**Low-profile aircraft weighing platform, 20 t**

**Who needs it**
- Our crews weigh aircraft in customers' hangars. One platform goes under each wheel or wheel pair, and up to ten share one instrument case.
- They arrive by van and find no forklift, only a smooth floor and hand tools.

**What it must do**
- Weigh 2 to 20 t, within 25 kg at full load.
- Let the aircraft roll on and off over either long edge. The full 20 t may come on at the edge and brake at 0.3 g. The platform must not tip.
- Take tyres at up to 1.5 MPa, with prints about 400 mm long in the rolling direction.
- Offer at least 500 x 1,050 mm to stand on.
- Stand level on floors that slope up to 1% both ways.
- Roll by hand when empty, and hang from a hoist for loading.

**Limits**
- Length 1,450 mm and width 920 mm over everything.
- Height 175 mm at its lowest setting, so that ramps stay short.
- Mass 250 kg.
- Use from -25 to +45 °C, in rain, with fuel and hydraulic oil about.

**What it connects to**
- The case supplies 12 V and reads the platforms over RS-485. Cables run from platform to platform, with size 3A plugs of four poles and earth. About 2 W per platform.
- Separate ramps stand on the floor. Their T hooks stay as they are: bar 12 x 75 mm, neck 13 mm, 10 mm deep, 704 mm apart.

**Volume, cost and making**
- 30 a year, three sets of ten.
- Aim: 10,000 euros each, built and calibrated.
- Our own machine shop builds them. There is no money for moulds, dies or casting patterns, and one fitter with a hoist does the assembly.

## Design

**What twenty tonnes does to a low deck**

Twenty tonnes is 196 kN. Centred, it gives each of four supports 49 kN. Midway between two supports it gives each of those 98 kN, so I choose cells rated at 10 t, not 5 t. Rolling on is worse: the load arrives at an edge, with a braking force of 0.3 times its weight. Weighing also demands that nothing but the cells carries the deck. These two states want different supports, and that shapes the layout.

**A deck that stands on its own cells**

A base frame under the cells would protect them and steady the deck. But a 20 mm aluminium plate of this area weighs 52 kg. It would take the platform from 220 to 272 kg and from 157 to 177 mm high, over both limits. So there is no base. Four bought shear beams, 51 mm square, lie in pockets of the deck, each with a foot at its free end. The feet stand 500 mm apart across and 922 mm along.

**One plate of aluminium**

A centred load gives 196 kN x 922 mm / 4 = 45 kN m. A welded steel deck is strong enough: with a 12 mm top and 88 mm ribs it reaches about 160 MPa at 193 kg, which is all that the mass limit leaves for the body. But its seats, bores and threads need the same milling, after welding has distorted it. That costs an extra trade and about 30 kg.

I mill the body from 7075-T6 plate instead, 711 x 1,300 x 100 mm. Bays from below leave six lengthwise ribs and a top of 41 mm, or 23 mm over the side bays and inner lane bays. The middle section has a second moment of 29 million mm⁴ and its neutral axis 64 mm above the belly, so the ribs see 99 MPa, or 115 if the props described below, 1,076 mm apart, carry everything. Thick plate yields at about 380 MPa.

Cable tracks cross the stretched edges of the ribs. I keep them at most 15 mm deep, with 5 mm root radii, and estimate up to 300 MPa there, to be tested with strain gauges.

**Seating and guarding the cells**

Two M24 screws hold each cell, drawn to 200 kN apiece. Their ground 25.9 mm shanks sit in 26 mm holes and take side loads. The toe of the cell would dent aluminium, so a hardened 42CrMo4 plate, 68 x 147 x 11.5 mm, spreads it.

A tyre standing right in a corner can push one cell past its rating. A threaded sleeve above each free end is therefore set under a test load to touch at 12.5 t, below the cell's safe 15 t. Cells differ, so setting under load is surer than machining a gap.

**Levelling from above**

A 1% slope both ways needs 5.0 + 9.2 = 14.2 mm between opposite corners. An M24 x 2 screw in each cell gives 20 mm. The belly is only 51 mm above the floor, so a spanner from below is awkward. The crew removes a cap and turns a 13 mm hexagon from above. The cost aim rules out powered levelling for a job of minutes.

Each screw ends in a ball in a 120 mm pad on rubber. Fully out, with 49 kN on it and braked at 0.3 g, the screw bends over 35.5 mm: 531 MPa of bending and 134 of compression, against a yield of about 940. With 98 kN these double and the screw yields. The feet alone must not carry an aircraft that rolls.

**Keeping the edge down as a tyre arrives**

A 400 mm print brings 0.49 kN per millimetre onto the deck. The edge lies 105 mm outside the feet, so the tyre tips the platform with 2.7 kN m against the 0.54 kN m of its own weight. Moving the feet out until their pads are flush with the side still gives 0.88 against 0.64.

So four separate M36 x 2 props stand under the long edges, 656 mm apart. Only 27.5 mm of deck lies outside them: 0.19 kN m tips, 0.71 holds. Before rolling, each is run to the floor and tightened one flat, or two if the tyre is already on the deck.

I size each prop for 98 kN, half of a wheel midway along the edge. Run out 30 mm and braked, it has 29.4 kN at 44 mm from its thread's mouth: 349 MPa of bending plus 111 of compression, against about 900. The 90 mm pad then presses 17 MPa on the floor; I expect nearer 61 kN and 11 MPa.

For weighing, the props are wound up against the belly. An inductive sensor at each flange lets the board withhold the weight until all four are up.

**Wheels that leave the load path**

Fixed castors would carry part of the aircraft and spoil the reading. Four 56 mm polyurethane wheels sit on swing arms in end notches, 5 mm clear of the floor. An eccentric with 4.5 mm throw swings each arm 7.5 degrees. The wheel drops 12.8 mm and lifts the feet about 8 mm.

Each wheel carries 540 N. At the eccentric that is about 0.8 kN, or 3.6 N m before friction; the 8 mm hexagon is sized for 24 N m. The eccentric rests 14 degrees past dead centre at both ends, so weight holds it without a latch.

**One cable in, one cable out**

Two sockets sit side by side in a pocket at one end. Cell, bus and sensor cables run through the tracks to a sealed box in the middle bay, where one board reads all four bridges. A spare turn in each cell cable leaves length for service. A sheet cover protects the tracks; its screws stand in slots because the belly stretches under load.

**Thirty a year from a machine shop**

Body, box and brackets are milled; screws, pads, pins and sleeves are turned. Arms and spacers start as laser-cut blanks. The highly loaded screws, sleeves and spacers are hardened 42CrMo4. Cells, wheels, bearings, bushes, sockets, glands and sensors are bought. Nothing needs a mould or a pattern.

The mat is 4 mm NBR rubber, for its resistance to mineral oil and fuel, glued down and edged by a screwed aluminium frame. T-shaped pockets, 16 x 78 mm with a 15 mm neck and 12 mm deep, take the ramp hooks loosely.

The fitter turns the body over for overload sleeves, cell screws, spacers, feet with cells, electronics, cover, wheel units and props, in that order. Upright again, it gets mat, frame and markings, then calibration, and the caps last. In service, wheel units and props come off from below without disturbing the cells.

**Check against the brief**

- Load of 20 t: missed at the socket end, elsewhere to be tested. The middle is at 99 MPa on the feet and 115 on the props, but the track roots are near 300 by estimate. All 20 t at the socket end, on the props alone, would bring the rim of a socket hole to yield; crews must keep the tyre off that end. The wall round the sockets must be thickened inward, by an amount still to be calculated, at some cost in mass. The sockets must then screw into the wall itself, since their tails leave room for only 2 mm more under the nuts.
- Within 25 kg: missed for a full load in a corner, elsewhere to be tested. In a corner the board gives an overload report, not a weight. Larger cells would add height and mass, so I ask the buyer whether crews may move such a load inward.
- Tipping at the edge: met for a freely rolling tyre with props down, 0.19 against 0.71 kN m. Missed if the tyre brakes while rolling off: with 70 mm of its print left on the raised deck, 10 kN of braking acts 140 mm above the props' balls, and about 1.2 kN m tips. Crews must not brake there. The props must move out under the deck's edges, into lugs that the ramps clear; then about 0.45 kN m tips and 0.77 holds. Their pads will stand 45 mm out of the sides, so the ramps' width must be checked first. No lock prevents rolling on with props up. Each long edge needs a bar that blocks the tyre until the props are down; its linkage, and whether a bar on a 220 kg platform can hold a towed aircraft, have to be worked out.
- Braking at 0.3 g: to be tested. The props see 460 MPa with the wheel midway along the edge; nearer an end one prop takes more, and so does the deck around it. A prop that took the whole wheel would see 920 MPa and yield. Its real share must be worked out before release, and the props made thicker if it is too much.
- Tyre pressure: met; 1.5 MPa bends the 180 mm middle bay's 41 mm top to about 15 MPa.
- Standing area: met, 570 x 1,170 mm inside the frame, with 4 mm deep windows over caps and screws.
- Slope: met, 20 mm of travel against 14.2.
- Size: met, 1,300 mm long, 817 mm wide over the lifting eyes, 157 mm high.
- Mass: met as modelled, 220 kg at most. The socket wall, the props' lugs, the edge bars and any larger cells add to that and must stay within the 30 kg left.
- Rolling by hand: to be tested. A hanging foot pad takes some of the 8 mm clearance, so this is for smooth floors only.
- Hoisting: met. Two taut slings give 1.1 kN per eye, across its axis, or 2.2 kN if they lean 60 degrees from the vertical, while a plain eye bolt's 340 kg rating is along it. So the eyes swivel on their screws and are rated at 500 kg, or 4.9 kN, in any direction.
- Temperature, rain and oil: missed for fuel and oil on the EPDM parts, elsewhere to be tested. The cell pockets are open below and rely on sealed cells. The box gasket and the cable grommets are EPDM, which swells in fuel and mineral oil, so they must change to NBR. But NBR, also in the mat and soles and usual for O-rings, swells in phosphate-ester hydraulic fluid, so I ask the buyer which fluid his crews meet.
- Ramp hooks: to be tested. The hooks fit, with 1 mm or more all round. The lifting eyes stand 53 mm out of the same sides and must be unscrewed first. Their inserts stay in. A 5 mm flange would hold the ramp off, so they have none and end flush with the sides. The props' pads stand 17.5 mm out, with 986 mm between them, so the test needs the buyer's own ramps.
- Supply and data: about 0.17 A at 12 V, or 2.0 W, with no margin; to be tested.
- 10,000 euros: not costed; shop hours and suppliers' prices have to be added up before release. Bought cells, hand adjustment and the absence of special tooling serve it.

**Open points**

The model that follows has none of the changes below yet.

- Its release waits for the props, edge bars, socket wall, rubber parts and costing.
- It also waits for the buyer's answers on hydraulic fluid, which decides the rubber, and on corner loads, since a no means larger cells and new pockets for them.

design.py (build123d, millimetres) builds the pieces and their assembly, and ends with product, the parts list, where each made piece names the folder of its shop programs. Its other words: bodies: what moves as one, the first standing still; joins: how the copies of a body hold; joints: a tree, each at 0 in the pose drawn; stops: copies that meet at the end of a range; loops: pins that close a linkage; rolls: how it runs on the floor; cables: drawn only; order: each copy with the way it comes from, and how far; show: about six seconds of the product at work; along: threaded on before the wire is fixed; carries: the load of its use; yearly: how many are made in a year; spec: the ratings, loads, sizes and flows of such a product; drives: what moves each axis; tools: tool points with their payload. Part 1 of 3:

FILE: design.py
"""Aircraft weighing platform, 20 t: a milled deck on four shear-beam cells, with levelling feet, anti-tip stops, and wheels that eccentrics lower."""

import math

from build123d import *


# X runs across the platform and Y along it. Sizes named _X and _Y are distances from the middle, _Z from the floor.
CORNERS = [(-1, -1), (1, -1), (-1, 1), (1, 1)]
CORNER_NAMES = ["near left", "near right", "far left", "far right"]
SIDES = (-1, 1)
PITCH = {3: 0.5, 4: 0.7, 5: 0.8, 6: 1, 8: 1.25, 10: 1.5, 12: 1.75, 20: 2.5, 24: 3}  # ISO coarse threads
CLEAR = {3: 3.4, 4: 4.5, 5: 5.5, 8: 9, 10: 11, 24: 27}  # clearance holes
COUNTERSINK = 9  # ISO 10642 M4
WASHER, CELL_WASHER = 1.6, 4  # thickness for M6 and M8, and for M24
LEAD_IN = 0.5
RUNNING = 0.04  # comes off a shaft that turns in a bush
END_PLAY = 0.2
SEAL_GROOVE = 2.8  # width, for O-rings of 2 mm cord
CENTRE_HOLE, PIN_CENTRE_HOLE = 4, 2.5  # depths of 60 degree centre holes

# Body: anodised under its paint, so that the masked seats, bores and threads are not bare
LENGTH, WIDTH, HEIGHT = 1300, 711, 157
END_Y, SIDE_X = LENGTH / 2, WIDTH / 2
DECK_Z, BELLY_Z = 151, 51
CORNER_CUT, EDGE_CUT = 10, 5
RECESS_X, RECESS_Y, RECESS_R = (189, 321), 640, 10  # room for the spanner on the eccentric
NOTCH_X, NOTCH_Z = (165, RECESS_X[1]), 71
NOTCH_Y = 570
PORCH_X, PORCH_Y, PORCH_Z, PORCH_RIB, PORCH_R = 100, 612, 124, 16, 10  # the pocket that shelters the sockets
HOOK_X, HOOK_Y, HOOK_LENGTH, HOOK_NECK, HOOK_DEPTH = (316, 332), 352, 78, 15, 12  # T-shaped pockets for loose hooks that tie the ramps on; the ramps stand on the floor
HOOK_R = 3.5
BAY_Z, BAY_R, SEAT_Z = 110, 12, 116  # ceilings of the bays and of the cells' seats
DEEP_BAY_Z = 128  # the side bays and the inner lane bays, where the deck is least bent, are deeper to save weight
MIDDLE_X, LANE_X, CELL_BAY_X, SIDE_BAY_X = 90, (115, 185), (215, 285), (215, 305)
MIDDLE_BAYS_Y = [(-604, -460), (-430, -275), (-245, 245), (275, 430), (460, 604)]
LANE_BAYS_Y = [(-525, -325), (-300, -135), (-110, 110), (135, 300), (325, 525)]
CELL_BAY_Y, SIDE_BAY_Y = (185, 500), 160
END_BAY_X, END_BAY_Y = (LANE_X[0], 150), (560, 630)
TRACK_Y, TRACK_Z, TRACK_WIDTH, BUS_TRACK_WIDTH, TRACK_R = 212, 66, 14, 40, 6.5  # cable tracks through the ribs
TRACK_ROOT = 5  # the tracks cross the ribs' stretched edges, so their roots are rounded

# Load cell: 10 t shear beam, 222 x 51 x 51
FOOT_X, FOOT_Y = 250, 461
CELL_SIZE, CELL_END, CELL_PITCH, CELL_ARM, CELL_HOLE = 51, 25, 51, 121, 26
BOLTS_Y = (FOOT_Y - CELL_ARM - CELL_PITCH, FOOT_Y - CELL_ARM)
GAUGE_Y, GAUGE_D, GAUGE_DEPTH = 400, 38, 1.5  # the gauged web, between welded covers
CELL_THREAD, CELL_BORE, CELL_GLAND = 24, 30, 24
# The spacer is a hardened seat plate that spreads the cell's toe over the aluminium: 165 MPa at the cell's rated 10 t. Two screws hold its tail down.
SPACER, SPACER_WIDTH, SPACER_Y, SPACER_R = 11.5, 68, (234, 381), 3
SPACER_TOE_Y, SPACER_STEP, SPACER_STEP_R = BOLTS_Y[1] + CELL_END, 2, 1.5  # ahead of the toe it is stepped clear of the bending cell
TAIL_X, TAIL_Y, TAIL_D, TAIL_SCREW, TAIL_TAP = 20, 249, 10, 30, 21  # class 10.9, drawn to 40 kN
CELL_TOP_Z = SEAT_Z - SPACER
CELL_LOW_Z = CELL_TOP_Z - CELL_SIZE
CELL_MID_Z = CELL_TOP_Z - CELL_SIZE / 2
BOLT_D, BOLT_HEAD_D, BOLT_SEAT_D, BOLT_SLOT = 24, 39.8, 40, (3, 4)  # class 10.9, drawn to 200 kN by their nuts
BOLT_HEAD, BOLT_LENGTH, BOLT_THREAD, BOLT_TIP = 14, 116, 34, 2
BOLT_FIT_D, BOLT_FIT, BOLT_TAPER = CELL_HOLE - 0.1, 74, 3  # fitted shanks centre the foot within 0.6 and take the side loads in shear
BOLT_GROOVE_AT = 5.5  # an O-ring in the head's rim, under the slot, keeps water out of the joint
BOLT_SLOT_ANGLES = [(67, 42), (175, 95), (20, 130), (55, 92)]
# The gap under the overload stop closes by the bending of the cell and the tilt of its seat, which differ from cell to cell.
# So each stop is set under a test load, to touch at 12.5 t: over the cell's rated 10 t, beyond which the board reports an overload, and under its safe 15 t.
RATED_CLOSURE, STOP_GAP, STOP_SPARE = 1.6, 2, 1  # at 10 t; unloaded, as usually set; how much further it can open

# The port over each levelling screw: cap above, overload stop below
CAP_D, CAP_FLATS, CAP_SEAT_D, CAP_HEAD = 59, 41, 61, 5
CAP_ANGLES = [100, 135, 160, 80]
PORT_D, PORT_PITCH, PORT_BORE, PORT_BORE_DEPTH = 36, 2, 40, 15
CAP_SPIGOT, CAP_SPIGOT_D, CAP_LENGTH = 8, 39.9, 24
DECK_SEAL, CAP_GROOVE_AT = (37, 2), 2.8  # O-ring 37 x 2 on caps and cell screws
RELIEF, PORT_RELIEF_D = 3, 33  # undercut behind a thread
PORT_MOUTH = (36.5, 3)  # takes the run-out of the stop's thread
STOP_D, STOP_BORE, STOP_LENGTH = 38, 29, 19  # the bore passes the socket for the levelling screw
STOP_SLOT = (5, 3)  # for a tubular key, put in from above while the cap is out
STOP_Z = CELL_TOP_Z + STOP_GAP
STOP_FLANGE = BAY_Z - STOP_SPARE - STOP_Z
STOP_THREAD_AT = STOP_FLANGE + PORT_MOUTH[1]
SET_SCREW_D = 8
LOCK_Z, LOCK_TAP, LOCK_LENGTH, LOCK_SOCKET, LOCK_TIP = 119, 20, 12, 5, (3.8, 1.9, 1.7)  # a brass-tipped set screw, reached from the body's side, locks the stop's thread
LOCK_REACH = SIDE_X - FOOT_X - PORT_D / 2 - LOCK_TAP

# Levelling foot: set from above alone; its thread locks itself, and an O-ring that rubs in the cell's bore keeps it from creeping
STEM_D, STEM_PITCH, STEM_TRAVEL = 24, 2, 20
BALL_Z, BALL_R, BALL_FLAT = 38, 16, 8  # high in its pad, so that side loads have a short lever on the thread
STEM_SHOULDER_D, STEM_SHOULDER, STEM_RELIEF_D = 28, 2.5, 21  # the shoulder meets the cell when the foot is wound in
STEM_THREAD_Z = (CELL_LOW_Z + RELIEF, CELL_LOW_Z + CELL_THREAD + STEM_TRAVEL)
STEM_HEX, STEM_HEX_Z = 13, (112, 123)
COLLAR_BORE, COLLAR_D, COLLAR, COLLAR_HUB_D, COLLAR_SLIP = 16, 29.6, 6.5, 25, 0.1  # the collar meets the floor of the cell's bore when the foot is wound out
COLLAR_LENGTH = STEM_HEX_Z[0] - STEM_THREAD_Z[1]
COLLAR_SEAL, COLLAR_GROOVE_AT = (27, 2), 1.8  # O-ring 27 x 2
COLLAR_PIN_Z = 108
SPRING_PIN_D, SPRING_PIN_L, SPRING_PIN_WALL, SPRING_PIN_CHAMFER, SPRING_PIN_SLOT = 5, 24, 1, 1, 0.6  # ISO 8752; it takes the screw's thrust when the collar stops it, and its slot faces up
PAD_D, PAD_RIM, PAD_HUB_D, PAD_SHOULDER, PAD_HEIGHT, PAD_EDGE, PAD_DRAIN, PAD_PLAY = 120, 10, 60, 26, 37, 1, 12, 0.05
SOLE = 4  # rubber of 70 Shore A, 4 kN a mm in shear: the feet spread 0.7 each under 20 t without skidding
PAD_BALL_Z = BALL_Z - SOLE
KEEPER, KEEPER_BORES, KEEPER_PCD, KEEPER_SCREW = 5, (32.6, 28.6), 45, 12
FOOT_TILT = 3

# Anti-tip stops: screw props on swivel pads under the long edges. Before a tyre rolls on or off, each is run down to the floor and tightened one flat (two under load),
# so that the deck stands on them, 656 apart, and has no gap to tip through.
# For zeroing and weighing they are wound up until their flanges meet the belly; a sensor at each flange tells the board, which gives no weight until all four are up.
TIP_X, TIP_Y, TIP_D, TIP_PITCH = 328, 538, PORT_D, PORT_PITCH
TIP_GAP = 10  # over the floor with the feet wound in
TIP_FLANGE_D, TIP_FLANGE, TIP_HEX, TIP_HEX_HEIGHT, TIP_FILLET = 62, 3, 36, 15, 1
TIP_LENGTH, TIP_MOUTH = 78, (TIP_D + 2 * TIP_FILLET, 4)  # the greased thread runs out in the mouth, with no undercut; 44 of it stay engaged when it reaches the floor with the feet wound out
TIP_BALL_Z, TIP_BALL_R, TIP_SPIGOT_D, TIP_SPIGOT_Z = 41, 19, 10, 17.5  # the ball's centre lies high, so that side loads have a short lever
TIP_PAD_D, TIP_PAD_RIM, TIP_PAD_HUB_D, TIP_PAD_HEIGHT, TIP_SOLE = 90, 8, 44, 19, 2  # 11 MPa on the floor with 20 t on the deck's edge
TIP_PAD_HOLE, TIP_PAD_RECESS_D, TIP_PAD_HANG = 13.5, 22, 0.8  # the pad hangs on a washer, free to tilt
TIP_PAD_Z = TIP_GAP + TIP_SOLE
TIP_HEX_Z = BELLY_Z - TIP_FLANGE - TIP_HEX_HEIGHT
TIP_TAP = TIP_LENGTH + 1
TIP_CORE_D, TIP_CORE = TIP_D - TIP_PITCH, TIP_TAP + 3 * TIP_PITCH
DRAG_Z, DRAG_LENGTH, DRAG_SOCKET, DRAG_TIP = 70, 8, 3, (4, 2, 1.7)  # a nylon-tipped set screw rubs on the thread
SENSOR_LENGTH, SENSOR, SENSOR_HOLES, SENSOR_SCREW, SENSOR_CABLE_D = 40, 8, (15, 35), 16, 3
SENSOR_X, SENSOR_Z = TIP_X - 23, BELLY_Z + 0.5  # its tip and its face, over the flange
GROOVE_WIDTH, GROOVE_R, GROOVE_END, GROOVE_Z = 10, 3.5, 1.5, SENSOR_Z + SENSOR  # for the sensor and its cable

# Wheel unit: places are (x, z)
PIVOT, SHAFT, AXLE = (186, 59), (252, 50.5), (285.5, 33)
ARM_Y, ARM, ARM_R, ARM_CROWN_R, SLOT_LENGTH = 613, 10, 11, 15, 8  # ARM_Y is its inner face
CAM_D, CAM_HEX, CAM_STUB = 22, 8, 24  # the hexagon stands 7 out into the recess, where the spanner swings
THROW, CAM_REST = 4.5, 80  # the eccentric is greased, and rests 14 degrees past dead centre at both ends
BUSH_BORE, BUSH_D, BUSH_FLANGE, BUSH_WALL, BUSH_LENGTH = 12, 14, 20, 1, 9
BRACKET, BRACKET_X, BRACKET_Z, BRACKET_BOSS_R, BRACKET_BLEND, BRACKET_R = 24, (172, 319), 45, 13, 8, 2
BRACKET_BOLTS_X, BRACKET_BOLT = (212, 308), 45
DOWELS_X, DOWEL_D, DOWEL_LENGTH, DOWEL_DEPTH, DOWEL_HOLE, DOWEL_SLIP = (228, 288), 6, 24, 12, 13, 0.05
BRACKET_FACE_Y = ARM_Y - BUSH_WALL - END_PLAY
BRACKET_Y = BRACKET_FACE_Y - BRACKET / 2
JOURNAL_GROOVE = BRACKET + 2 * BUSH_WALL + END_PLAY
JOURNAL = JOURNAL_GROOVE + 3
PIN_HEAD_D, PIN_HEAD = 20, 5
PIN_SLOT, PIN_SEAT_D, PIN_SLIP, PIN_SEAT, PIN_EDGE = (2, 2), 10, 0.02, BRACKET - 1, 0.15  # the fitted shank takes the wheel's twist
PIN_THREAD_D, PIN_THREAD, PIN_RELIEF = 8, 14, (6.2, 2.5)
PIN_SHOULDER = ARM + BUSH_WALL + 2 * END_PLAY
WHEEL_D, WHEEL_WIDTH, WHEEL_HUB_D, WHEEL_EDGE_R = 56, 22, 41, 4
GUARD_BORE, GUARD_D, GUARD, GUARD_PRESS = 19, 35, 1.5, 0.08  # the thread guards that cover the bearings
BEARING_BORE, BEARING_RACE, BEARING_D, BEARING_WIDTH, BEARING_PRESS = 10, 15.1, 26, 8, 0.012  # 6000-2RS
SLEEVE, SLEEVE_D, SLEEVE_BORE = 3, 15, 10.2
AXLE_HEAD_D, AXLE_HEAD, AXLE_SCREW, AXLE_TAP, AXLE_PRESS, AXLE_SEAT, AXLE_TAPER = 16, 4, 12, 14, 0.03, 11, 2
AXLE_FLATS = 13  # a spanner holds the axle while its screw is turned
AXLE_STACK = ARM + 2 * (SLEEVE + BEARING_WIDTH)
AXLE_LENGTH = AXLE_STACK - LEAD_IN  # short of the stack, so that the screw clamps the inner rings
WHEEL_Y = ARM_Y + ARM + 1.5 * SLEEVE + BEARING_WIDTH
SHAFT_WAY = math.atan2(SHAFT[1] - PIVOT[1], SHAFT[0] - PIVOT[0])
CAM_WAY = SHAFT_WAY + math.radians(CAM_REST)
CAM = (SHAFT[0] + THROW * math.cos(CAM_WAY), SHAFT[1] + THROW * math.sin(CAM_WAY))
SLOT_WAY = math.atan2(CAM[1] - PIVOT[1], CAM[0] - PIVOT[0])
CAM_SWING = 360 - 2 * CAM_REST

# Mat, trim, tape and plates
MAT, MAT_PITCH, MAT_GROOVE = 4, 15, (2, 1)
CAP_WINDOW, BOLT_WINDOW, WINDOW_R = (72, 74), (50, 104), 1
TRIM_X, TRIM_Y, TRIM_WIDTH, TRIM_FLAT, TRIM_TOE, TRIM_NOSE = 285, 585, 30, 19, 1.5, 1  # TRIM_X and TRIM_Y are its inner edges
TRIM_LIP = 6  # over the mat's edge
TRIM_SCREW_AT, TRIM_SCREW = 13, 16
SIDE_SCREWS_Y, END_SCREWS_X = (-583, -525, -350, -175, 0, 175, 350, 525, 583), (-270, -90, 90, 270)
MAT_X, MAT_Y = TRIM_X + TRIM_LIP - LEAD_IN, TRIM_Y + TRIM_LIP - LEAD_IN
TAPE, TAPE_X, TAPE_Y = 0.25, (TRIM_X + TRIM_WIDTH, SIDE_X - EDGE_CUT), TRIM_Y + TRIM_WIDTH
NUMBER_PLATE, NUMBER_Y, NUMBER_SCREW_X, NUMBER_SCREW = (118, 24, 1), 631, 54, 8
ARROW_PLATE, ARROW_Y, PLATE_R = (77, 22, 0.5), 628, 1

# Lifting eyes: swivel eye bolts M12, each drawn as one piece
EYE_Y, EYE_Z, EYE_ANGLES = 265, 122, [60, 60, 0, 0]  # the rings swivel on their screws, into the pull of the slings
EYE_D, EYE_SHANK, EYE_COLLAR, EYE_COLLAR_HEIGHT, EYE_OUTER, EYE_INNER, EYE_HEIGHT = 12, 20.5, 30, 10, 54, 30, 53
INSERT_D, INSERT_LENGTH, INSERT_SLOT, INSERT_TAP = 20, 24, (4, 2), 29  # with no flange, it ends flush with the side, clear of the ramp

# Bus sockets: size 3A screw-in housings, M20 x 1.5
SOCKET_X, SOCKET_Z = 50, 88
SOCKET_FLANGE, SOCKET_NECK, SOCKET_SQUARE, SOCKET_REACH, SOCKET_COVER = (40, 3), (27, 9), 23, 25, (26, 33)
SOCKET_TRUNNION, GRIP, GRIP_DROP, CORD_D = 17, (8.5, 20, 8), 6, 1.2
GRIP_TONGUE, GRIP_PRESS = (7, 12, 2), 0.06
SOCKET_D, SOCKET_HOLE, SOCKET_TAIL, SOCKET_NUT = 20, 20.5, 14, (24, 4)
SOCKET_BORE, SOCKET_GROMMET_D = 14, 15.2  # the grommet seals the tail and grips the cable
SOCKET_WALL = PORCH_Y + MIDDLE_BAYS_Y[0][0]

# Electronics box, hanging lid down in the middle bay
BOX, BOX_WALL, BOX_FLOOR, BOX_R, BOX_INNER_R, BOX_POST_R = (130, 116, 40), 6, 12, 6, 5.5, 8
BOX_EARS, BOX_SCREWS, BOX_SCREW, BOX_TAP = (164, 5), (74, 42), 16, 7
LID, LID_SCREWS, LID_SCREW = 3, (58.5, 51.5), 12
GASKET, GASKET_PLAY, REBATE_WIDTH, REBATE_DEPTH = 3, 0.3, 3, 2  # closed-cell EPDM sponge, squeezed a third when the lid meets the rim
GLAND_D, GLAND_PITCH, GLAND_THREAD, GLAND_FLATS, GLAND_HEIGHT, GLAND_BORE = 12, 1.5, 6, 14, 19, 6.5
GLAND_AT, CELL_GLAND_X, BUS_GLAND_X = 26, 39, 13
BOARD, BOARD_R, BOARD_HOLES, BOARD_HOLE = (102, 76, 1.6), 2, (26, 20), 3.2
STANDOFF, STANDOFF_FLATS, STANDOFF_STUD = 8, 5.5, 6  # M3
TERMINAL_Y, CABLE_D = 32, 6
LOOP, LOOP_R, LOOP_RISE = (55, 150), 28, 28  # one spare turn of each cell's cable in the middle bay
BOARD_AT = BOX_FLOOR + STANDOFF
GLANDS = [(sx * CELL_GLAND_X, sy) for sx, sy in CORNERS] + [(sx * BUS_GLAND_X, 1) for sx in SIDES]  # in the box's own axes, where +Y faces the sockets
TWIN_GLANDS, TWIN_PITCH = [(sx * BUS_GLAND_X, -1) for sx in SIDES], 3.4  # each for the two sensors of one side

# Cable cover under the ribs
COVER, COVER_X, COVER_Y, COVER_ARM, COVER_R, COVER_SCREW = 2, 113, 608, (212, 56), 5, 12
COVER_SLOT = (5.8, 7)  # the belly stretches under load and slides on the cover, so its screws stand in lengthwise slots
COVER_FINGER_X, COVER_FINGER_Y = 262, (525, 560)  # over the sensors' cables
COVER_SCREWS_AT = [(102, y) for y in (85, 260, 445, 585)] + [(200, TRACK_Y + s * 18) for s in SIDES] + [(250, 551)]
GROMMET, GROMMET_SQUEEZE, GROMMET_R = 8, 0.4, 1  # grips each cell's cable where it enters its track
TRACK_CABLE_Z = TRACK_Z - CABLE_D

# DIN 471 circlips: groove diameter and width, thickness, lug height, ring width, plier hole, lug width, gap
CIRCLIP = {12: (11.5, 1.1, 1, 3.3, 1.8, 1.7, 3.4, 3.3)}

UP, DOWN = (Align.CENTER, Align.CENTER, Align.MIN), (Align.CENTER, Align.CENTER, Align.MAX)


def four(x, y):
    return [(sx * x, sy * y) for sx, sy in CORNERS]


def box_of(xs, ys):
    """Middle, width and length of the rectangle between two x and two y."""
    return ((xs[0] + xs[1]) / 2, (ys[0] + ys[1]) / 2), abs(xs[1] - xs[0]), abs(ys[1] - ys[0])


def signed(sign, pair):
    return tuple(sign * v for v in pair)


# Places in the body
PAST_END = END_Y + 2 * BAY_R
SIDE_BAYS = [box_of(signed(sx, SIDE_BAY_X), (-SIDE_BAY_Y, SIDE_BAY_Y)) for sx in SIDES]
BAYS = (
    [box_of((-MIDDLE_X, MIDDLE_X), ys) for ys in MIDDLE_BAYS_Y]
    + [box_of(signed(sx, LANE_X), ys) for sx in SIDES for ys in LANE_BAYS_Y]
    + SIDE_BAYS
    + [box_of(signed(sx, END_BAY_X), signed(sy, END_BAY_Y)) for sx, sy in CORNERS]
)
DEEP_BAYS = [box_of(signed(sx, LANE_X), ys) for sx in SIDES for ys in LANE_BAYS_Y[1:-1]] + SIDE_BAYS
CELL_BAYS = [box_of(signed(sx, CELL_BAY_X), signed(sy, CELL_BAY_Y)) for sx, sy in CORNERS]
SEATS = [box_of(signed(sx, CELL_BAY_X), signed(sy, (SPACER_Y[0] - BAY_R, SPACER_Y[1] + BAY_R))) for sx, sy in CORNERS]
NOTCHES = [box_of(signed(sx, NOTCH_X), signed(sy, (NOTCH_Y, PAST_END))) for sx, sy in CORNERS]
RECESSES = [box_of(signed(sx, RECESS_X), signed(sy, (RECESS_Y, PAST_END))) for sx, sy in CORNERS]
PORCHES = [box_of(signed(sx, (PORCH_RIB / 2, PORCH_X)), (-PORCH_Y, -PAST_END)) for sx in SIDES] + [box_of((-PORCH_X / 2, PORCH_X / 2), (-PORCH_Y - PORCH_R, -PAST_END))]
HOOK_BARS = [box_of(signed(sx, HOOK_X), (sy * HOOK_Y - HOOK_LENGTH / 2, sy * HOOK_Y + HOOK_LENGTH / 2)) for sx, sy in CORNERS]
HOOK_NECKS = [box_of(signed(sx, (HOOK_X[0] + HOOK_R, SIDE_X + HOOK_NECK)), (sy * HOOK_Y - HOOK_NECK / 2, sy * HOOK_Y + HOOK_NECK / 2)) for sx, sy in CORNERS]
CELL_TRACKS = [box_of(signed(sx, (MIDDLE_X - BAY_R, CELL_BAY_X[0] + BAY_R)), (sy * TRACK_Y - TRACK_WIDTH / 2, sy * TRACK_Y + TRACK_WIDTH / 2)) for sx, sy in CORNERS]
BUS_TRACKS = [box_of((-BUS_TRACK_WIDTH / 2, BUS_TRACK_WIDTH / 2), (a[1] - BAY_R, b[0] + BAY_R)) for a, b in zip(MIDDLE_BAYS_Y[:2], MIDDLE_BAYS_Y[1:])]
SENSOR_TRACKS = [box_of((-GROOVE_WIDTH, GROOVE_WIDTH), (a[1] - BAY_R, b[0] + BAY_R)) for a, b in zip(MIDDLE_BAYS_Y[2:], MIDDLE_BAYS_Y[3:])]
TRACKS = [(CELL_TRACKS + BUS_TRACKS, TRACK_Z), (SENSOR_TRACKS, GROOVE_Z)]
GROOVES = [box_of(signed(sx, (MIDDLE_X - BAY_R, SENSOR_X + GROOVE_END)), (sy * TIP_Y - GROOVE_WIDTH / 2, sy * TIP_Y + GROOVE_WIDTH / 2)) for sx, sy in CORNERS]
PORTS, TIP_STOPS = four(FOOT_X, FOOT_Y), four(TIP_X, TIP_Y)
BOLTS = [(sx * FOOT_X, sy * y) for sx, sy in CORNERS for y in BOLTS_Y]
TAIL_SCREWS = [(x + s * TAIL_X, y) for x, y in four(FOOT_X, TAIL_Y) for s in SIDES]
SENSOR_SCREWS = [(sx * (SENSOR_X - at), sy * TIP_Y) for sx, sy in CORNERS for at in SENSOR_HOLES]
TRIM_SCREWS = [(sx * (TRIM_X + TRIM_SCREW_AT), y) for sx in SIDES for y in SIDE_SCREWS_Y] + [(x, sy * (TRIM_Y + TRIM_SCREW_AT)) for sy in SIDES for x in END_SCREWS_X]
COVER_SCREWS = [place for x, y in COVER_SCREWS_AT for place in four(x, y)]
NUMBER_SCREWS = [(sx * NUMBER_SCREW_X, -NUMBER_Y) for sx in SIDES]
BRACKET_BOLTS = [(sx * x, sy * BRACKET_Y) for sx, sy in CORNERS for x in BRACKET_BOLTS_X]
DOWELS = [(sx * x, sy * BRACKET_Y) for sx, sy in CORNERS for x in DOWELS_X]
KEEPER_HOLES = [(KEEPER_PCD / 2 * math.cos(a), KEEPER_PCD / 2 * math.sin(a)) for a in map(math.radians, (0, 120, 240))]

# Tapped holes of the body: size, depth of thread, height of the face, places
TAPS_ABOVE = [(4, 13, DECK_Z, TRIM_SCREWS), (3, 10, DECK_Z, NUMBER_SCREWS)]
TAPS_BELOW = [(5, 14, BELLY_Z, COVER_SCREWS), (5, 14, BAY_Z, four(*BOX_SCREWS)), (3, 10, GROOVE_Z, SENSOR_SCREWS), (8, 22, NOTCH_Z, BRACKET_BOLTS), (TAIL_D, TAIL_TAP, SEAT_Z, TAIL_SCREWS)]
KEEPER_TAP, LID_TAP = 10, 12


def core_depth(d, depth):
    """A blind thread is drilled three pitches deeper."""
    return depth + 3 * PITCH[d]


def tapped(d, depth):
    """A blind thread going down from each current location, with its core hole."""
    Cylinder(d / 2, depth, align=DOWN, mode=Mode.SUBTRACT)
    Cylinder((d - PITCH[d]) / 2, core_depth(d, depth), align=DOWN, mode=Mode.SUBTRACT)


def rectangles(boxes, radius):
    with BuildSketch() as sketch:
        for middle, width, length in boxes:
            with Locations(middle):
                RectangleRounded(width, length, radius)
    return sketch.sketch


def section(*points):
    """Half section of a turned piece, as (radius, z)."""
    with BuildSketch(Plane.XZ) as sketch:
        Polygon(*points, align=None)
    return sketch.sketch


def two_flats(across, reach, z, height):
    with Locations(*[(0, s * (across + reach) / 2, z) for s in SIDES]):
        Box(2 * reach, reach, height, align=UP, mode=Mode.SUBTRACT)


def seal_groove(seal, z):
    """For an O-ring on a round, from z upward."""
    root, out = seal[0] / 2, seal[0] / 2 + seal[1]
    return section((root, z), (out, z), (out, z + SEAL_GROOVE), (root, z + SEAL_GROOVE))


def centre_hole(place, depth=CENTRE_HOLE):
    with Locations(place):
        Cone(0, depth * math.tan(math.radians(30)), depth, align=DOWN, mode=Mode.SUBTRACT)


def body_outline():
    with BuildSketch() as sketch:
        Rectangle(WIDTH, LENGTH)
        chamfer(sketch.vertices(), CORNER_CUT)
    return sketch.sketch


def cable_tracks(boxes, z):
    with BuildPart() as tracks:
        extrude(rectangles(boxes, TRACK_R).moved(Pos(Z=BELLY_Z)), z - BELLY_Z)
        fillet(tracks.edges().group_by(Axis.Z)[-1], TRACK_ROOT)
    return tracks.part


def make_body():
    with BuildPart() as body:
        extrude(body_outline().moved(Pos(Z=BELLY_Z)), DECK_Z - BELLY_Z)
        chamfer(body.edges().group_by(Axis.Z)[-1], EDGE_CUT)
        # spanner recesses and ramp pockets, from above
        for boxes, radius, z in ((RECESSES, RECESS_R, NOTCH_Z), (HOOK_BARS + HOOK_NECKS, HOOK_R, DECK_Z - HOOK_DEPTH)):
            extrude(rectangles(boxes, radius).moved(Pos(Z=z)), DECK_Z - z, mode=Mode.SUBTRACT)
        # bays between the ribs, cell pockets and seats, wheel notches, socket pocket, sensor grooves and cable tracks, from below
        for boxes, radius, z in ((BAYS + CELL_BAYS, BAY_R, BAY_Z), (DEEP_BAYS, BAY_R, DEEP_BAY_Z), (SEATS, BAY_R, SEAT_Z), (NOTCHES, BAY_R, NOTCH_Z), (PORCHES, PORCH_R, PORCH_Z), (GROOVES, GROOVE_R, GROOVE_Z)):
            extrude(rectangles(boxes, radius).moved(Pos(Z=BELLY_Z)), z - BELLY_Z, mode=Mode.SUBTRACT)
        for boxes, z in TRACKS:
            add(cable_tracks(boxes, z), mode=Mode.SUBTRACT)
        with Locations(*[(x, y, DECK_Z) for x, y in BOLTS]):
            Cylinder(BOLT_SEAT_D / 2, BOLT_HEAD, align=DOWN, mode=Mode.SUBTRACT)
            Cylinder(CELL_HOLE / 2, DECK_Z - SEAT_Z, align=DOWN, mode=Mode.SUBTRACT)
            Cone(BOLT_SEAT_D / 2, BOLT_SEAT_D / 2 + 2 * LEAD_IN, 2 * LEAD_IN, align=DOWN, mode=Mode.SUBTRACT)
        with Locations(*[(x, y, DECK_Z) for x, y in PORTS]):
            Cylinder(CAP_SEAT_D / 2, CAP_HEAD, align=DOWN, mode=Mode.SUBTRACT)
            Cylinder(PORT_BORE / 2, PORT_BORE_DEPTH, align=DOWN, mode=Mode.SUBTRACT)
            Cylinder(PORT_D / 2, DECK_Z - BAY_Z, align=DOWN, mode=Mode.SUBTRACT)
        with Locations(*[(x, y, DECK_Z - CAP_HEAD) for x, y in PORTS]):  # lead-in for the O-ring
            Cone(PORT_BORE / 2, PORT_BORE / 2 + 2 * LEAD_IN, 2 * LEAD_IN, align=DOWN, mode=Mode.SUBTRACT)
        with Locations(*[hanging(x, y, BELLY_Z) for x, y in TIP_STOPS]):
            Cylinder(TIP_D / 2, TIP_TAP, align=DOWN, mode=Mode.SUBTRACT)
            Cylinder(TIP_CORE_D / 2, TIP_CORE, align=DOWN, mode=Mode.SUBTRACT)
        for places, z, (d, depth) in ((PORTS, BAY_Z, PORT_MOUTH), (TIP_STOPS, BELLY_Z, TIP_MOUTH)):
            with Locations(*[(x, y, z) for x, y in places]):
                Cylinder(d / 2, depth, align=UP, mode=Mode.SUBTRACT)
        with Locations(*[hanging(x, y, BELLY_Z + TIP_CORE) for x, y in TIP_STOPS]):  # the drill's point
            Cone(0, TIP_CORE_D / 2, TIP_CORE_D / 2 / math.tan(math.radians(59)), align=DOWN, mode=Mode.SUBTRACT)
        with Locations(*[from_side(sx, SIDE_X, sy * TIP_Y, DRAG_Z) for sx, sy in CORNERS]):
            Cylinder(SET_SCREW_D / 2, SIDE_X - TIP_X, align=DOWN, mode=Mode.SUBTRACT)
        with Locations(*[from_side(sx, SIDE_X, sy * FOOT_Y, LOCK_Z) for sx, sy in CORNERS]):
            Cylinder(CLEAR[SET_SCREW_D] / 2, LOCK_REACH, align=DOWN, mode=Mode.SUBTRACT)
            Cylinder(SET_SCREW_D / 2, SIDE_X - FOOT_X, align=DOWN, mode=Mode.SUBTRACT)
        for d, depth, z, places in TAPS_ABOVE:
            with Locations(*[(x, y, z) for x, y in places]):
                tapped(d, depth)
        for d, depth, z, places in TAPS_BELOW:
            with Locations(*[hanging(x, y, z) for x, y in places]):
                tapped(d, depth)
        with Locations(*[hanging(x, y, NOTCH_Z) for x, y in DOWELS]):
            Cylinder(DOWEL_D / 2, DOWEL_HOLE, align=DOWN, mode=Mode.SUBTRACT)
        with Locations(*[sideways(sx, sy, 0) for sx, sy in CORNERS]):
            tapped(INSERT_D, INSERT_TAP)
        with Locations(*[socket_place(sx) for sx in SIDES]):
            Cylinder(SOCKET_HOLE / 2, SOCKET_WALL, align=DOWN, mode=Mode.SUBTRACT)
    return body.part


def mat_outline():
    with BuildSketch() as sketch:
        RectangleRounded(2 * MAT_X, 2 * MAT_Y, WINDOW_R)
        with Locations(*PORTS):
            RectangleRounded(*CAP_WINDOW, WINDOW_R, mode=Mode.SUBTRACT)
        with Locations(*four(FOOT_X, sum(BOLTS_Y) / 2)):
            RectangleRounded(*BOLT_WINDOW, WINDOW_R, mode=Mode.SUBTRACT)
    return sketch.sketch


MAT_GROOVES = 2 * int((TRIM_Y - MAT_GROOVE[0]) // MAT_PITCH) + 1


def make_mat():
    with BuildPart() as mat:
        extrude(mat_outline(), MAT)
        with Locations((0, 0, MAT)), GridLocations(0, MAT_PITCH, 1, MAT_GROOVES):
            Box(WIDTH, *MAT_GROOVE, align=DOWN, mode=Mode.SUBTRACT)
    return mat.part


TRIM = HEIGHT - DECK_Z
TRIM_SECTION = [(0, MAT), (TRIM_LIP, MAT), (TRIM_LIP, 0), (TRIM_WIDTH, 0), (TRIM_WIDTH, TRIM_TOE), (TRIM_FLAT, TRIM), (2 * TRIM_NOSE, TRIM), (0, TRIM - TRIM_NOSE)]


def trim(half, screws):
    """A mitred strip along X; its inner edge lies on y = 0 and is 2 x half long."""
    with BuildPart() as strip:
        with BuildSketch(Plane.YZ):
            Polygon(*TRIM_SECTION, align=None)
        extrude(amount=half + TRIM_WIDTH, both=True)
        with BuildSketch():
            Polygon((-half, 0), (half, 0), (half + TRIM_WIDTH, TRIM_WIDTH), (-half - TRIM_WIDTH, TRIM_WIDTH), align=None)
        extrude(amount=TRIM, mode=Mode.INTERSECT)
        with Locations(*[(x, TRIM_SCREW_AT, TRIM) for x in screws]):
            CounterSinkHole(CLEAR[4] / 2, COUNTERSINK / 2, counter_sink_angle=90)
    return strip.part


def make_side_trim():
    return trim(TRIM_Y, SIDE_SCREWS_Y)


def make_end_trim():
    return trim(TRIM_X, END_SCREWS_X)


def tape_outline(y0, y1):
    """A length of tape between y0 and y1 on the right side, cut back round the ramp pockets."""
    with BuildSketch() as sketch:
        middle, width, length = box_of(TAPE_X, (y0, y1))
        with Locations(middle):
            Rectangle(width, length)
        with Locations(*[(TAPE_X[0], sy * HOOK_Y) for sy in SIDES]):
            Rectangle(2 * (HOOK_X[1] - TAPE_X[0]), HOOK_LENGTH, mode=Mode.SUBTRACT)
    return sketch.sketch.moved(Pos(-middle[0], -middle[1]))


LONG_TAPE_Y, SHORT_TAPE_Y = (HOOK_NECK / 2 - HOOK_Y, HOOK_Y - HOOK_NECK / 2), (HOOK_Y + HOOK_NECK / 2, TAPE_Y)


def make_long_tape():
    with BuildPart() as tape:
        extrude(tape_outline(*LONG_TAPE_Y), TAPE / 2, both=True)
    return tape.part


def make_short_tape():
    with BuildPart() as tape:
        extrude(tape_outline(*SHORT_TAPE_Y), TAPE / 2, both=True)
    return tape.part


def make_number_plate():
    with BuildPart() as plate:
        with BuildSketch():
            RectangleRounded(*NUMBER_PLATE[:2], PLATE_R)
            with GridLocations(2 * NUMBER_SCREW_X, 0, 2, 1):
                Circle(CLEAR[3] / 2, mode=Mode.SUBTRACT)
        extrude(amount=NUMBER_PLATE[2])
    return plate.part


def make_arrow_plate():
    with BuildPart() as plate:
        with BuildSketch():
            RectangleRounded(*ARROW_PLATE[:2], PLATE_R)
        extrude(amount=ARROW_PLATE[2])
    return plate.part


def threaded_end(d, pitch, length, relief_d, relief):
    """Outline from the tip of a thread at z = -length to its undercut at z = 0."""
    tip = 0.75 * pitch
    return [(d / 2 - tip, -length), (d / 2, tip - length), (d / 2, -relief), (relief_d / 2, -relief), (relief_d / 2, 0)]


def make_eye_insert():
    with BuildPart() as insert:
        Cylinder(INSERT_D / 2, INSERT_LENGTH, align=DOWN)
        chamfer(insert.edges().filter_by(GeomType.CIRCLE), 0.6 * PITCH[INSERT_D])
        Hole(EYE_D / 2)
        Box(EYE_COLLAR, *INSERT_SLOT, align=DOWN, mode=Mode.SUBTRACT)
    return insert.part


def make_cell_screw():
    r, fit, head = BOLT_D / 2, BOLT_FIT_D / 2, BOLT_HEAD_D / 2
    shank = [(r - BOLT_TIP, -BOLT_LENGTH), (r, BOLT_TIP - BOLT_LENGTH), (r, -BOLT_FIT - BOLT_TAPER), (fit, -BOLT_FIT), (fit, 0)]
    with BuildPart() as screw:
        revolve(section((0, -BOLT_LENGTH), *shank, (head, 0), (head, BOLT_HEAD - LEAD_IN), (head - LEAD_IN, BOLT_HEAD), (0, BOLT_HEAD)), Axis.Z)
        revolve(seal_groove(DECK_SEAL, BOLT_GROOVE_AT), Axis.Z, mode=Mode.SUBTRACT)
        with Locations((0, 0, BOLT_HEAD)):
            Box(BOLT_HEAD_D, *BOLT_SLOT, align=DOWN, mode=Mode.SUBTRACT)
        centre_hole(hanging(0, 0, -BOLT_LENGTH))
    return screw.part


def spacer_outline():
    """About the foot's axis, with the tail toward +Y."""
    with BuildSketch() as sketch:
        with Locations((0, FOOT_Y - sum(SPACER_Y) / 2)):
            RectangleRounded(SPACER_WIDTH, SPACER_Y[1] - SPACER_Y[0], SPACER_R)
        with Locations(*[(0, FOOT_Y - y) for y in BOLTS_Y]):
            Circle(CLEAR[BOLT_D] / 2, mode=Mode.SUBTRACT)
    return sketch.sketch


def make_cell_spacer():
    """The cell's face is up."""
    with BuildPart() as spacer:
        extrude(spacer_outline(), SPACER)
        with BuildSketch(Plane.YZ):
            with Locations((FOOT_Y - SPACER_TOE_Y, SPACER - SPACER_STEP)):
                RectangleRounded(CELL_SIZE, SPACER, SPACER_STEP_R, align=(Align.MAX, Align.MIN))
        extrude(amount=SPACER_WIDTH, both=True, mode=Mode.SUBTRACT)
        with Locations(*[(s * TAIL_X, FOOT_Y - TAIL_Y) for s in SIDES]):
            Hole(CLEAR[TAIL_D] / 2)
    return spacer.part


def make_overload_stop():
    r, flange = PORT_D / 2, STOP_D / 2
    with BuildPart() as stop:
        revolve(section((0, 0), (flange - LEAD_IN, 0), (flange, LEAD_IN), (flange, STOP_FLANGE), (r, STOP_FLANGE), (r, STOP_LENGTH - STEM_CHAMFER), (r - STEM_CHAMFER, STOP_LENGTH), (0, STOP_LENGTH)), Axis.Z)
        Hole(STOP_BORE / 2)
        with Locations((0, 0, STOP_LENGTH)):
            Box(STOP_D, *STOP_SLOT, align=DOWN, mode=Mode.SUBTRACT)
    return stop.part


def make_cap():
    r, spigot, length = CAP_D / 2, CAP_SPIGOT_D / 2, CAP_LENGTH - CAP_HEAD
    thread = [(x, z - CAP_SPIGOT) for x, z in threaded_end(PORT_D, PORT_PITCH, length - CAP_SPIGOT, PORT_RELIEF_D, RELIEF)]
    with BuildPart() as cap:
        revolve(section((0, -length), *thread, (spigot - LEAD_IN, -CAP_SPIGOT), (spigot, LEAD_IN - CAP_SPIGOT), (spigot, 0), (r, 0), (r, CAP_HEAD - LEAD_IN), (r - LEAD_IN, CAP_HEAD), (0, CAP_HEAD)), Axis.Z)
        revolve(seal_groove(DECK_SEAL, -CAP_GROOVE_AT - SEAL_GROOVE), Axis.Z, mode=Mode.SUBTRACT)
        two_flats(CAP_FLATS, r, 0, CAP_HEAD)
    return cap.part


BALL_TIP_Z = BALL_Z - math.sqrt(BALL_R**2 - (BALL_FLAT / 2) ** 2)
BALL_NECK_Z = BALL_Z + math.sqrt(BALL_R**2 - (STEM_D / 2) ** 2)
STEM_SHOULDER_Z = CELL_LOW_Z - STEM_SHOULDER
STEM_NECK_Z = STEM_SHOULDER_Z - (STEM_SHOULDER_D - STEM_D) / 2
STEM_SHANK_D = COLLAR_BORE - COLLAR_SLIP
STEM_CHAMFER, STEM_TIP = 1.5, 2


def make_levelling_screw():
    r, shank, shoulder, relief = STEM_D / 2, STEM_SHANK_D / 2, STEM_SHOULDER_D / 2, STEM_RELIEF_D / 2
    (low, high), top = STEM_THREAD_Z, STEM_HEX_Z[1]
    with BuildPart() as screw:
        with BuildSketch(Plane.XZ):
            with BuildLine():
                ThreePointArc((BALL_FLAT / 2, BALL_TIP_Z), (BALL_R, BALL_Z), (r, BALL_NECK_Z))
                Polyline((r, BALL_NECK_Z), (r, STEM_NECK_Z), (shoulder, STEM_SHOULDER_Z), (shoulder, CELL_LOW_Z), (relief, CELL_LOW_Z), (relief, low), (r, low))
                Polyline((r, low), (r, high - STEM_CHAMFER), (r - STEM_CHAMFER, high), (shank, high), (shank, top - STEM_TIP), (shank - STEM_TIP, top), (0, top), (0, BALL_TIP_Z), (BALL_FLAT / 2, BALL_TIP_Z))
            make_face()
        revolve(axis=Axis.Z)
        with BuildSketch(Plane.XY.offset(STEM_HEX_Z[0])):
            Circle(r)
            RegularPolygon(STEM_HEX / 2, 6, major_radius=False, mode=Mode.SUBTRACT)
        extrude(amount=top - STEM_HEX_Z[0], mode=Mode.SUBTRACT)
        with Locations(crosswise(COLLAR_PIN_Z)):
            Hole(SPRING_PIN_D / 2)
        centre_hole((0, 0, top))
    return screw.part


def make_screw_collar():
    r, hub, bore = COLLAR_D / 2, COLLAR_HUB_D / 2, COLLAR_BORE / 2
    with BuildPart() as collar:
        revolve(section((bore, 0), (r - LEAD_IN, 0), (r, LEAD_IN), (r, COLLAR), (hub, COLLAR), (hub, COLLAR_LENGTH - LEAD_IN), (hub - LEAD_IN, COLLAR_LENGTH), (bore, COLLAR_LENGTH)), Axis.Z)
        revolve(seal_groove(COLLAR_SEAL, COLLAR_GROOVE_AT), Axis.Z, mode=Mode.SUBTRACT)
        with Locations(crosswise(COLLAR_PIN_Z - STEM_THREAD_Z[1])):
            Hole(SPRING_PIN_D / 2)
    return collar.part


def make_foot_pad():
    r, hub, seat = PAD_D / 2, PAD_HUB_D / 2, BALL_R + PAD_PLAY
    with BuildPart() as pad:
        revolve(section((0, 0), (r - PAD_EDGE, 0), (r, PAD_EDGE), (r, PAD_RIM), (hub, PAD_SHOULDER), (hub, PAD_HEIGHT), (0, PAD_HEIGHT)), Axis.Z)
        with BuildSketch(Plane.XZ):  # ball seat
            with BuildLine():
                RadiusArc((0, PAD_BALL_Z - seat), (seat, PAD_BALL_Z), -seat)
                Polyline((seat, PAD_BALL_Z), (seat, PAD_HEIGHT - LEAD_IN), (seat + LEAD_IN, PAD_HEIGHT), (0, PAD_HEIGHT), (0, PAD_BALL_Z - seat))
            make_face()
        revolve(axis=Axis.Z, mode=Mode.SUBTRACT)
        Hole(PAD_DRAIN / 2)
        with Locations(*[(x, y, PAD_HEIGHT) for x, y in KEEPER_HOLES]):
            tapped(4, KEEPER_TAP)
    return pad.part


def make_foot_sole():
    return ring(PAD_DRAIN, PAD_D - 2 * PAD_EDGE, SOLE)


def make_ball_keeper():
    r = PAD_HUB_D / 2
    with BuildPart() as keeper:
        revolve(section((KEEPER_BORES[0] / 2, 0), (r, 0), (r, KEEPER), (KEEPER_BORES[1] / 2, KEEPER)), Axis.Z)
        with Locations(*[(x, y, KEEPER) for x, y in KEEPER_HOLES]):
            CounterSinkHole(CLEAR[4] / 2, COUNTERSINK / 2, counter_sink_angle=90)
    return keeper.part


TIP_TOP_Z = BELLY_Z + TIP_LENGTH
TIP_BALL_TIP_Z = TIP_BALL_Z - math.sqrt(TIP_BALL_R**2 - (TIP_SPIGOT_D / 2) ** 2)
TIP_BALL_RIM = math.sqrt(TIP_BALL_R**2 - (TIP_BALL_Z - TIP_HEX_Z) ** 2)
TIP_PAD_RECESS = TIP_SPIGOT_Z + TIP_PAD_HANG - TIP_PAD_Z


def make_anti_tip_stop():
    r, flange, spigot, under = TIP_D / 2, TIP_FLANGE_D / 2, TIP_SPIGOT_D / 2, BELLY_Z - TIP_FLANGE
    with BuildPart() as stop:
        with BuildSketch(Plane.XZ) as half:
            with BuildLine():
                RadiusArc((spigot, TIP_BALL_TIP_Z), (TIP_BALL_RIM, TIP_HEX_Z), -TIP_BALL_R)
                Polyline((TIP_BALL_RIM, TIP_HEX_Z), (0, TIP_HEX_Z), (0, TIP_SPIGOT_Z), (spigot, TIP_SPIGOT_Z), (spigot, TIP_BALL_TIP_Z))
            make_face()
            Polygon((0, under), (flange - LEAD_IN, under), (flange, under + LEAD_IN), (flange, BELLY_Z - LEAD_IN), (flange - LEAD_IN, BELLY_Z), (r, BELLY_Z), (r, TIP_TOP_Z - STEM_CHAMFER), (r - STEM_CHAMFER, TIP_TOP_Z), (0, TIP_TOP_Z), align=None)
            fillet(half.vertices().sort_by_distance((r, BELLY_Z))[0], TIP_FILLET)
        revolve(axis=Axis.Z)
        with BuildSketch(Plane.XY.offset(TIP_HEX_Z)):
            RegularPolygon(TIP_HEX / 2, 6, major_radius=False)
        extrude(amount=TIP_HEX_HEIGHT)
        with Locations(hanging(0, 0, TIP_SPIGOT_Z)):
            tapped(6, AXLE_TAP)
        centre_hole((0, 0, TIP_TOP_Z))
    return stop.part


def make_stop_pad():
    r = TIP_PAD_D / 2
    with BuildPart() as pad:
        revolve(section((0, 0), (r - PAD_EDGE, 0), (r, PAD_EDGE), (r, TIP_PAD_RIM), (TIP_PAD_HUB_D / 2, TIP_PAD_HEIGHT), (0, TIP_PAD_HEIGHT)), Axis.Z)
        with Locations((0, 0, TIP_BALL_Z - TIP_PAD_Z)):
            Sphere(TIP_BALL_R + PAD_PLAY, mode=Mode.SUBTRACT)
        Hole(TIP_PAD_HOLE / 2)
        Cylinder(TIP_PAD_RECESS_D / 2, TIP_PAD_RECESS, align=UP, mode=Mode.SUBTRACT)
    return pad.part


def make_stop_sole():
    return ring(TIP_PAD_RECESS_D, TIP_PAD_D - 2 * PAD_EDGE, TIP_SOLE)


def from_pivot(place):
    return (place[0] - PIVOT[0], place[1] - PIVOT[1])


def arm_outline():
    """Straight flanks that touch three circles: round the pivot, the axle and the eccentric."""
    circles = [(Vector(from_pivot(c)), r) for c, r in ((PIVOT, ARM_R), (AXLE, ARM_R), (CAM, ARM_CROWN_R))]
    with BuildSketch() as sketch:
        with BuildLine():
            flanks = []
            for (a, ra), (b, rb) in zip(circles, circles[1:] + circles[:1]):
                out = (b - a).normalized().rotate(Axis.Z, -math.degrees(math.acos((ra - rb) / (b - a).length)))
                flanks.append(Line(a + out * ra, b + out * rb))
            for before, after in zip(flanks, flanks[1:] + flanks[:1]):
                TangentArc(before @ 1, after @ 0, tangent=before % 1)
        make_face()
    return sketch.sketch


def arm_slot():
    way = Vector(math.cos(SLOT_WAY), math.sin(SLOT_WAY))
    with BuildSketch() as sketch:
        with Locations(Vector(from_pivot(CAM)) - way * SLOT_LENGTH / 2):
            SlotCenterToCenter(SLOT_LENGTH, CAM_D + 2 * RUNNING, rotation=math.degrees(SLOT_WAY))
    return sketch.sketch

def make_wheel_arm():
    with BuildPart() as arm:
        extrude(arm_outline(), ARM / 2, both=True)
        extrude(arm_slot(), ARM / 2, both=True, mode=Mode.SUBTRACT)
        Hole(BUSH_D / 2)
        with Locations(from_pivot(AXLE)):
            Hole(AXLE_SEAT / 2)
        chamfer([edge for face in arm.faces().filter_by(Axis.Z) for wire in face.inner_wires() for edge in wire.edges()], LEAD_IN)
    return arm.part


def bracket_outline():
    with BuildSketch() as sketch:
        middle, width, height = box_of(BRACKET_X, (BRACKET_Z, NOTCH_Z))
        with Locations(from_pivot(middle)):
            RectangleRounded(width, height, BRACKET_R)
        with Locations(from_pivot(SHAFT)):
            Circle(BRACKET_BOSS_R)
        fillet(sketch.vertices().sort_by_distance(from_pivot(SHAFT))[:2], BRACKET_BLEND)
    return sketch.sketch


def make_wheel_bracket():
    with BuildPart() as bracket:
        extrude(bracket_outline(), BRACKET / 2, both=True)
        with Locations(from_pivot(SHAFT)):
            Hole(BUSH_D / 2)
        chamfer([edge for face in bracket.faces().filter_by(Axis.Z) for wire in face.inner_wires() for edge in wire.edges()], LEAD_IN)
        Hole(PIN_SEAT_D / 2)
        # the dowel holes are blind, so that the dowels can't drop out
        for places, d, depth in ((BRACKET_BOLTS_X, CLEAR[8], NOTCH_Z - BRACKET_Z), (DOWELS_X, DOWEL_D + DOWEL_SLIP, DOWEL_HOLE)):
            with Locations(*[Location(from_pivot((x, NOTCH_Z)), (-90, 0, 0)) for x in places]):
                Cylinder(d / 2, depth, align=DOWN, mode=Mode.SUBTRACT)
    return bracket.part


def make_eccentric():
    r, (groove_d, groove) = (BUSH_BORE - RUNNING) / 2, CIRCLIP[BUSH_BORE][:2]
    with BuildPart() as eccentric:
        revolve(section((0, -JOURNAL), (r - LEAD_IN, -JOURNAL), (r, LEAD_IN - JOURNAL), (r, 0), (0, 0)), Axis.Z)
        revolve(section((groove_d / 2, -JOURNAL_GROOVE - groove), (BUSH_D, -JOURNAL_GROOVE - groove), (BUSH_D, -JOURNAL_GROOVE), (groove_d / 2, -JOURNAL_GROOVE)), Axis.Z, mode=Mode.SUBTRACT)
        with Locations((THROW, 0)):
            Cylinder(CAM_D / 2, ARM, align=UP)
        with BuildSketch(Plane.XY.offset(ARM)):  # for an 8 mm spanner
            RegularPolygon(CAM_HEX / 2, 6, major_radius=False, rotation=30)
        extrude(amount=CAM_STUB)
    return eccentric.part


def make_pivot_pin():
    r, seat, head = (BUSH_BORE - RUNNING) / 2, (PIN_SEAT_D - PIN_SLIP) / 2, PIN_HEAD_D / 2
    top = PIN_SHOULDER + PIN_HEAD
    thread = [(x, z - PIN_SEAT) for x, z in threaded_end(PIN_THREAD_D, PITCH[PIN_THREAD_D], PIN_THREAD, *PIN_RELIEF)]
    shank = [(seat - LEAD_IN, -PIN_SEAT), (seat, LEAD_IN - PIN_SEAT), (seat, 0), (r - PIN_EDGE, 0), (r, PIN_EDGE), (r, PIN_SHOULDER)]
    with BuildPart() as pin:
        revolve(section((0, -PIN_SEAT - PIN_THREAD), *thread, *shank, (head, PIN_SHOULDER), (head, top - LEAD_IN), (head - LEAD_IN, top), (0, top)), Axis.Z)
        with Locations((0, 0, top)):
            Box(PIN_HEAD_D, *PIN_SLOT, align=DOWN, mode=Mode.SUBTRACT)
        centre_hole(hanging(0, 0, -PIN_SEAT - PIN_THREAD), PIN_CENTRE_HOLE)
    return pin.part


def make_wheel_axle():
    r, seat, head = BEARING_BORE / 2, (AXLE_SEAT + AXLE_PRESS) / 2, AXLE_HEAD_D / 2
    with BuildPart() as axle:
        revolve(section((0, -AXLE_HEAD), (head, -AXLE_HEAD), (head, 0), (seat, 0), (seat, ARM - AXLE_TAPER), (r, ARM - LEAD_IN), (r, AXLE_LENGTH - LEAD_IN), (r - LEAD_IN, AXLE_LENGTH), (0, AXLE_LENGTH)), Axis.Z)
        with Locations((0, 0, AXLE_LENGTH)):
            tapped(6, AXLE_TAP)
        two_flats(AXLE_FLATS, head, -AXLE_HEAD, AXLE_HEAD)
    return axle.part


def ring(bore, outside, height):
    with BuildPart() as piece:
        Cylinder(outside / 2, height, align=UP)
        Hole(bore / 2)
    return piece.part


def make_axle_sleeve():
    return ring(SLEEVE_BORE, SLEEVE_D, SLEEVE)


def box_room():
    """The inside of the box, with a post in each corner for the lid's screws."""
    with BuildSketch() as sketch:
        Rectangle(BOX[0] - 2 * BOX_WALL, BOX[1] - 2 * BOX_WALL)
        with Locations(*four(*LID_SCREWS)):
            Circle(BOX_POST_R, mode=Mode.SUBTRACT)
        fillet(sketch.vertices(), BOX_INNER_R)
    return sketch.sketch


def round_the_room(width):
    with BuildSketch() as sketch:
        add(box_room())
        offset(amount=width)
    return sketch.sketch


def make_box():
    with BuildPart() as box:
        with BuildSketch():
            RectangleRounded(BOX_EARS[0], BOX[1], BOX_R)
            with Locations(*four(*BOX_SCREWS)):
                Circle(CLEAR[5] / 2, mode=Mode.SUBTRACT)
        extrude(amount=BOX_EARS[1])
        with BuildSketch():
            RectangleRounded(*BOX[:2], BOX_R)
        extrude(amount=BOX[2])
        extrude(box_room().moved(Pos(Z=BOX_FLOOR)), BOX[2], mode=Mode.SUBTRACT)
        extrude(round_the_room(REBATE_WIDTH).moved(Pos(Z=BOX[2] - REBATE_DEPTH)), REBATE_DEPTH, mode=Mode.SUBTRACT)
        with Locations(*[(x, y, BOX_FLOOR) for x, y in four(*BOARD_HOLES)]):
            tapped(3, BOX_TAP)
        with Locations(*[(x, y, BOX[2]) for x, y in four(*LID_SCREWS)]):
            tapped(4, LID_TAP)
        with Locations(*[gland_place(x, sy) for x, sy in GLANDS + TWIN_GLANDS]):
            Cylinder(GLAND_D / 2, BOX_WALL, align=DOWN, mode=Mode.SUBTRACT)
    return box.part


def make_box_lid():
    with BuildPart() as lid:
        with BuildSketch():
            RectangleRounded(*BOX[:2], BOX_R)
            with Locations(*four(*LID_SCREWS)):
                Circle(CLEAR[4] / 2, mode=Mode.SUBTRACT)
        extrude(amount=LID)
    return lid.part


def make_box_gasket():
    with BuildPart() as gasket:
        extrude(round_the_room(REBATE_WIDTH - GASKET_PLAY), GASKET)
        extrude(box_room(), GASKET, mode=Mode.SUBTRACT)
    return gasket.part


def make_board():
    with BuildPart() as board:
        with BuildSketch():
            RectangleRounded(*BOARD[:2], BOARD_R)
            with Locations(*four(*BOARD_HOLES)):
                Circle(BOARD_HOLE / 2, mode=Mode.SUBTRACT)
        extrude(amount=BOARD[2])
    return board.part


def make_cable_cover():
    with BuildPart() as cover:
        with BuildSketch() as sketch:
            Rectangle(2 * COVER_X, 2 * COVER_Y)
            with GridLocations(0, 2 * TRACK_Y, 1, 2):
                Rectangle(2 * COVER_ARM[0], COVER_ARM[1])
            with GridLocations(0, sum(COVER_FINGER_Y), 1, 2):
                Rectangle(2 * COVER_FINGER_X, COVER_FINGER_Y[1] - COVER_FINGER_Y[0])
            fillet(sketch.vertices(), COVER_R)
            with Locations(*COVER_SCREWS):
                SlotOverall(COVER_SLOT[1], COVER_SLOT[0], rotation=90, mode=Mode.SUBTRACT)
        extrude(amount=COVER)
    return cover.part


def make_track_grommet():
    with BuildPart() as grommet:
        with BuildSketch() as sketch:
            with Locations((0, (BELLY_Z + TRACK_Z) / 2 - TRACK_CABLE_Z)):
                Rectangle(TRACK_WIDTH + GROMMET_SQUEEZE, TRACK_Z - BELLY_Z)
            fillet(sketch.vertices().group_by(Axis.Y)[-1], TRACK_ROOT)
            fillet(sketch.vertices().group_by(Axis.Y)[0], GROMMET_R)
            Circle(CABLE_D / 2, mode=Mode.SUBTRACT)
        extrude(amount=GROMMET)
    return grommet.part


def make_socket_grommet():
    return ring(CABLE_D, SOCKET_GROMMET_D, GROMMET)


# Bought units


def cell_half(y0, y1):
    """Part of the shear beam: its origin is under the load thread, and the fixed end lies toward -Y."""
    with BuildPart() as half:
        with Locations((0, (y0 + y1) / 2 - FOOT_Y)):
            Box(CELL_SIZE, y1 - y0, CELL_SIZE, align=UP)
        with Locations(*[Location((s * CELL_SIZE / 2, GAUGE_Y - FOOT_Y, CELL_SIZE / 2), (0, s * 90, 0)) for s in SIDES]):
            Cylinder(GAUGE_D / 2, GAUGE_DEPTH, align=DOWN, mode=Mode.SUBTRACT)
    return half.part


def make_cell_fixed_end():
    with BuildPart() as cell:
        add(cell_half(BOLTS_Y[0] - CELL_END, GAUGE_Y))
        with Locations(*[(0, y - FOOT_Y) for y in BOLTS_Y]):
            Hole(CELL_HOLE / 2)
        with Locations(Location((0, BOLTS_Y[1] + CELL_END + 5 - FOOT_Y, CELL_SIZE), (0, 90, 0))):  # relief beside the seat
            Cylinder(4, CELL_SIZE, mode=Mode.SUBTRACT)
        with BuildSketch(Plane.XZ.offset(FOOT_Y - BOLTS_Y[0] + CELL_END)):  # cable gland
            with Locations((0, CELL_SIZE / 2)):
                RegularPolygon(8.5, 6, major_radius=False)
        extrude(amount=CELL_GLAND / 2)
        with Locations(Location((0, BOLTS_Y[0] - CELL_END - CELL_GLAND / 2 - FOOT_Y, CELL_SIZE / 2), (90, 0, 0))):
            Cone(7, 5, CELL_GLAND / 2, align=UP)
    return cell.part


def make_cell_live_end():
    with BuildPart() as cell:
        add(cell_half(GAUGE_Y, FOOT_Y + CELL_END))
        Hole(STEM_D / 2)
        with Locations((0, 0, CELL_THREAD)):
            Cylinder(CELL_BORE / 2, CELL_SIZE, align=UP, mode=Mode.SUBTRACT)
        with Locations((0, 0, CELL_SIZE)):
            Cone(CELL_BORE / 2, CELL_BORE / 2 + 2 * LEAD_IN, 2 * LEAD_IN, align=DOWN, mode=Mode.SUBTRACT)
    return cell.part


def make_wheel_tyre():
    with BuildPart() as tyre:
        Cylinder(WHEEL_D / 2, WHEEL_WIDTH)
        fillet(tyre.edges().filter_by(GeomType.CIRCLE), WHEEL_EDGE_R)
        Hole(WHEEL_HUB_D / 2)
    return tyre.part


def make_wheel_centre():
    with BuildPart() as centre:
        Cylinder(WHEEL_HUB_D / 2, WHEEL_WIDTH)
        Hole(BEARING_D / 2 - 1.5)
        with Locations((0, 0, SLEEVE / 2), hanging(0, 0, -SLEEVE / 2)):
            Cylinder((BEARING_D - BEARING_PRESS) / 2, WHEEL_WIDTH, align=UP, mode=Mode.SUBTRACT)
        with Locations((0, 0, WHEEL_WIDTH / 2), hanging(0, 0, -WHEEL_WIDTH / 2)):  # seats of the guards
            Cylinder((GUARD_D - GUARD_PRESS) / 2, GUARD, align=DOWN, mode=Mode.SUBTRACT)
    return centre.part
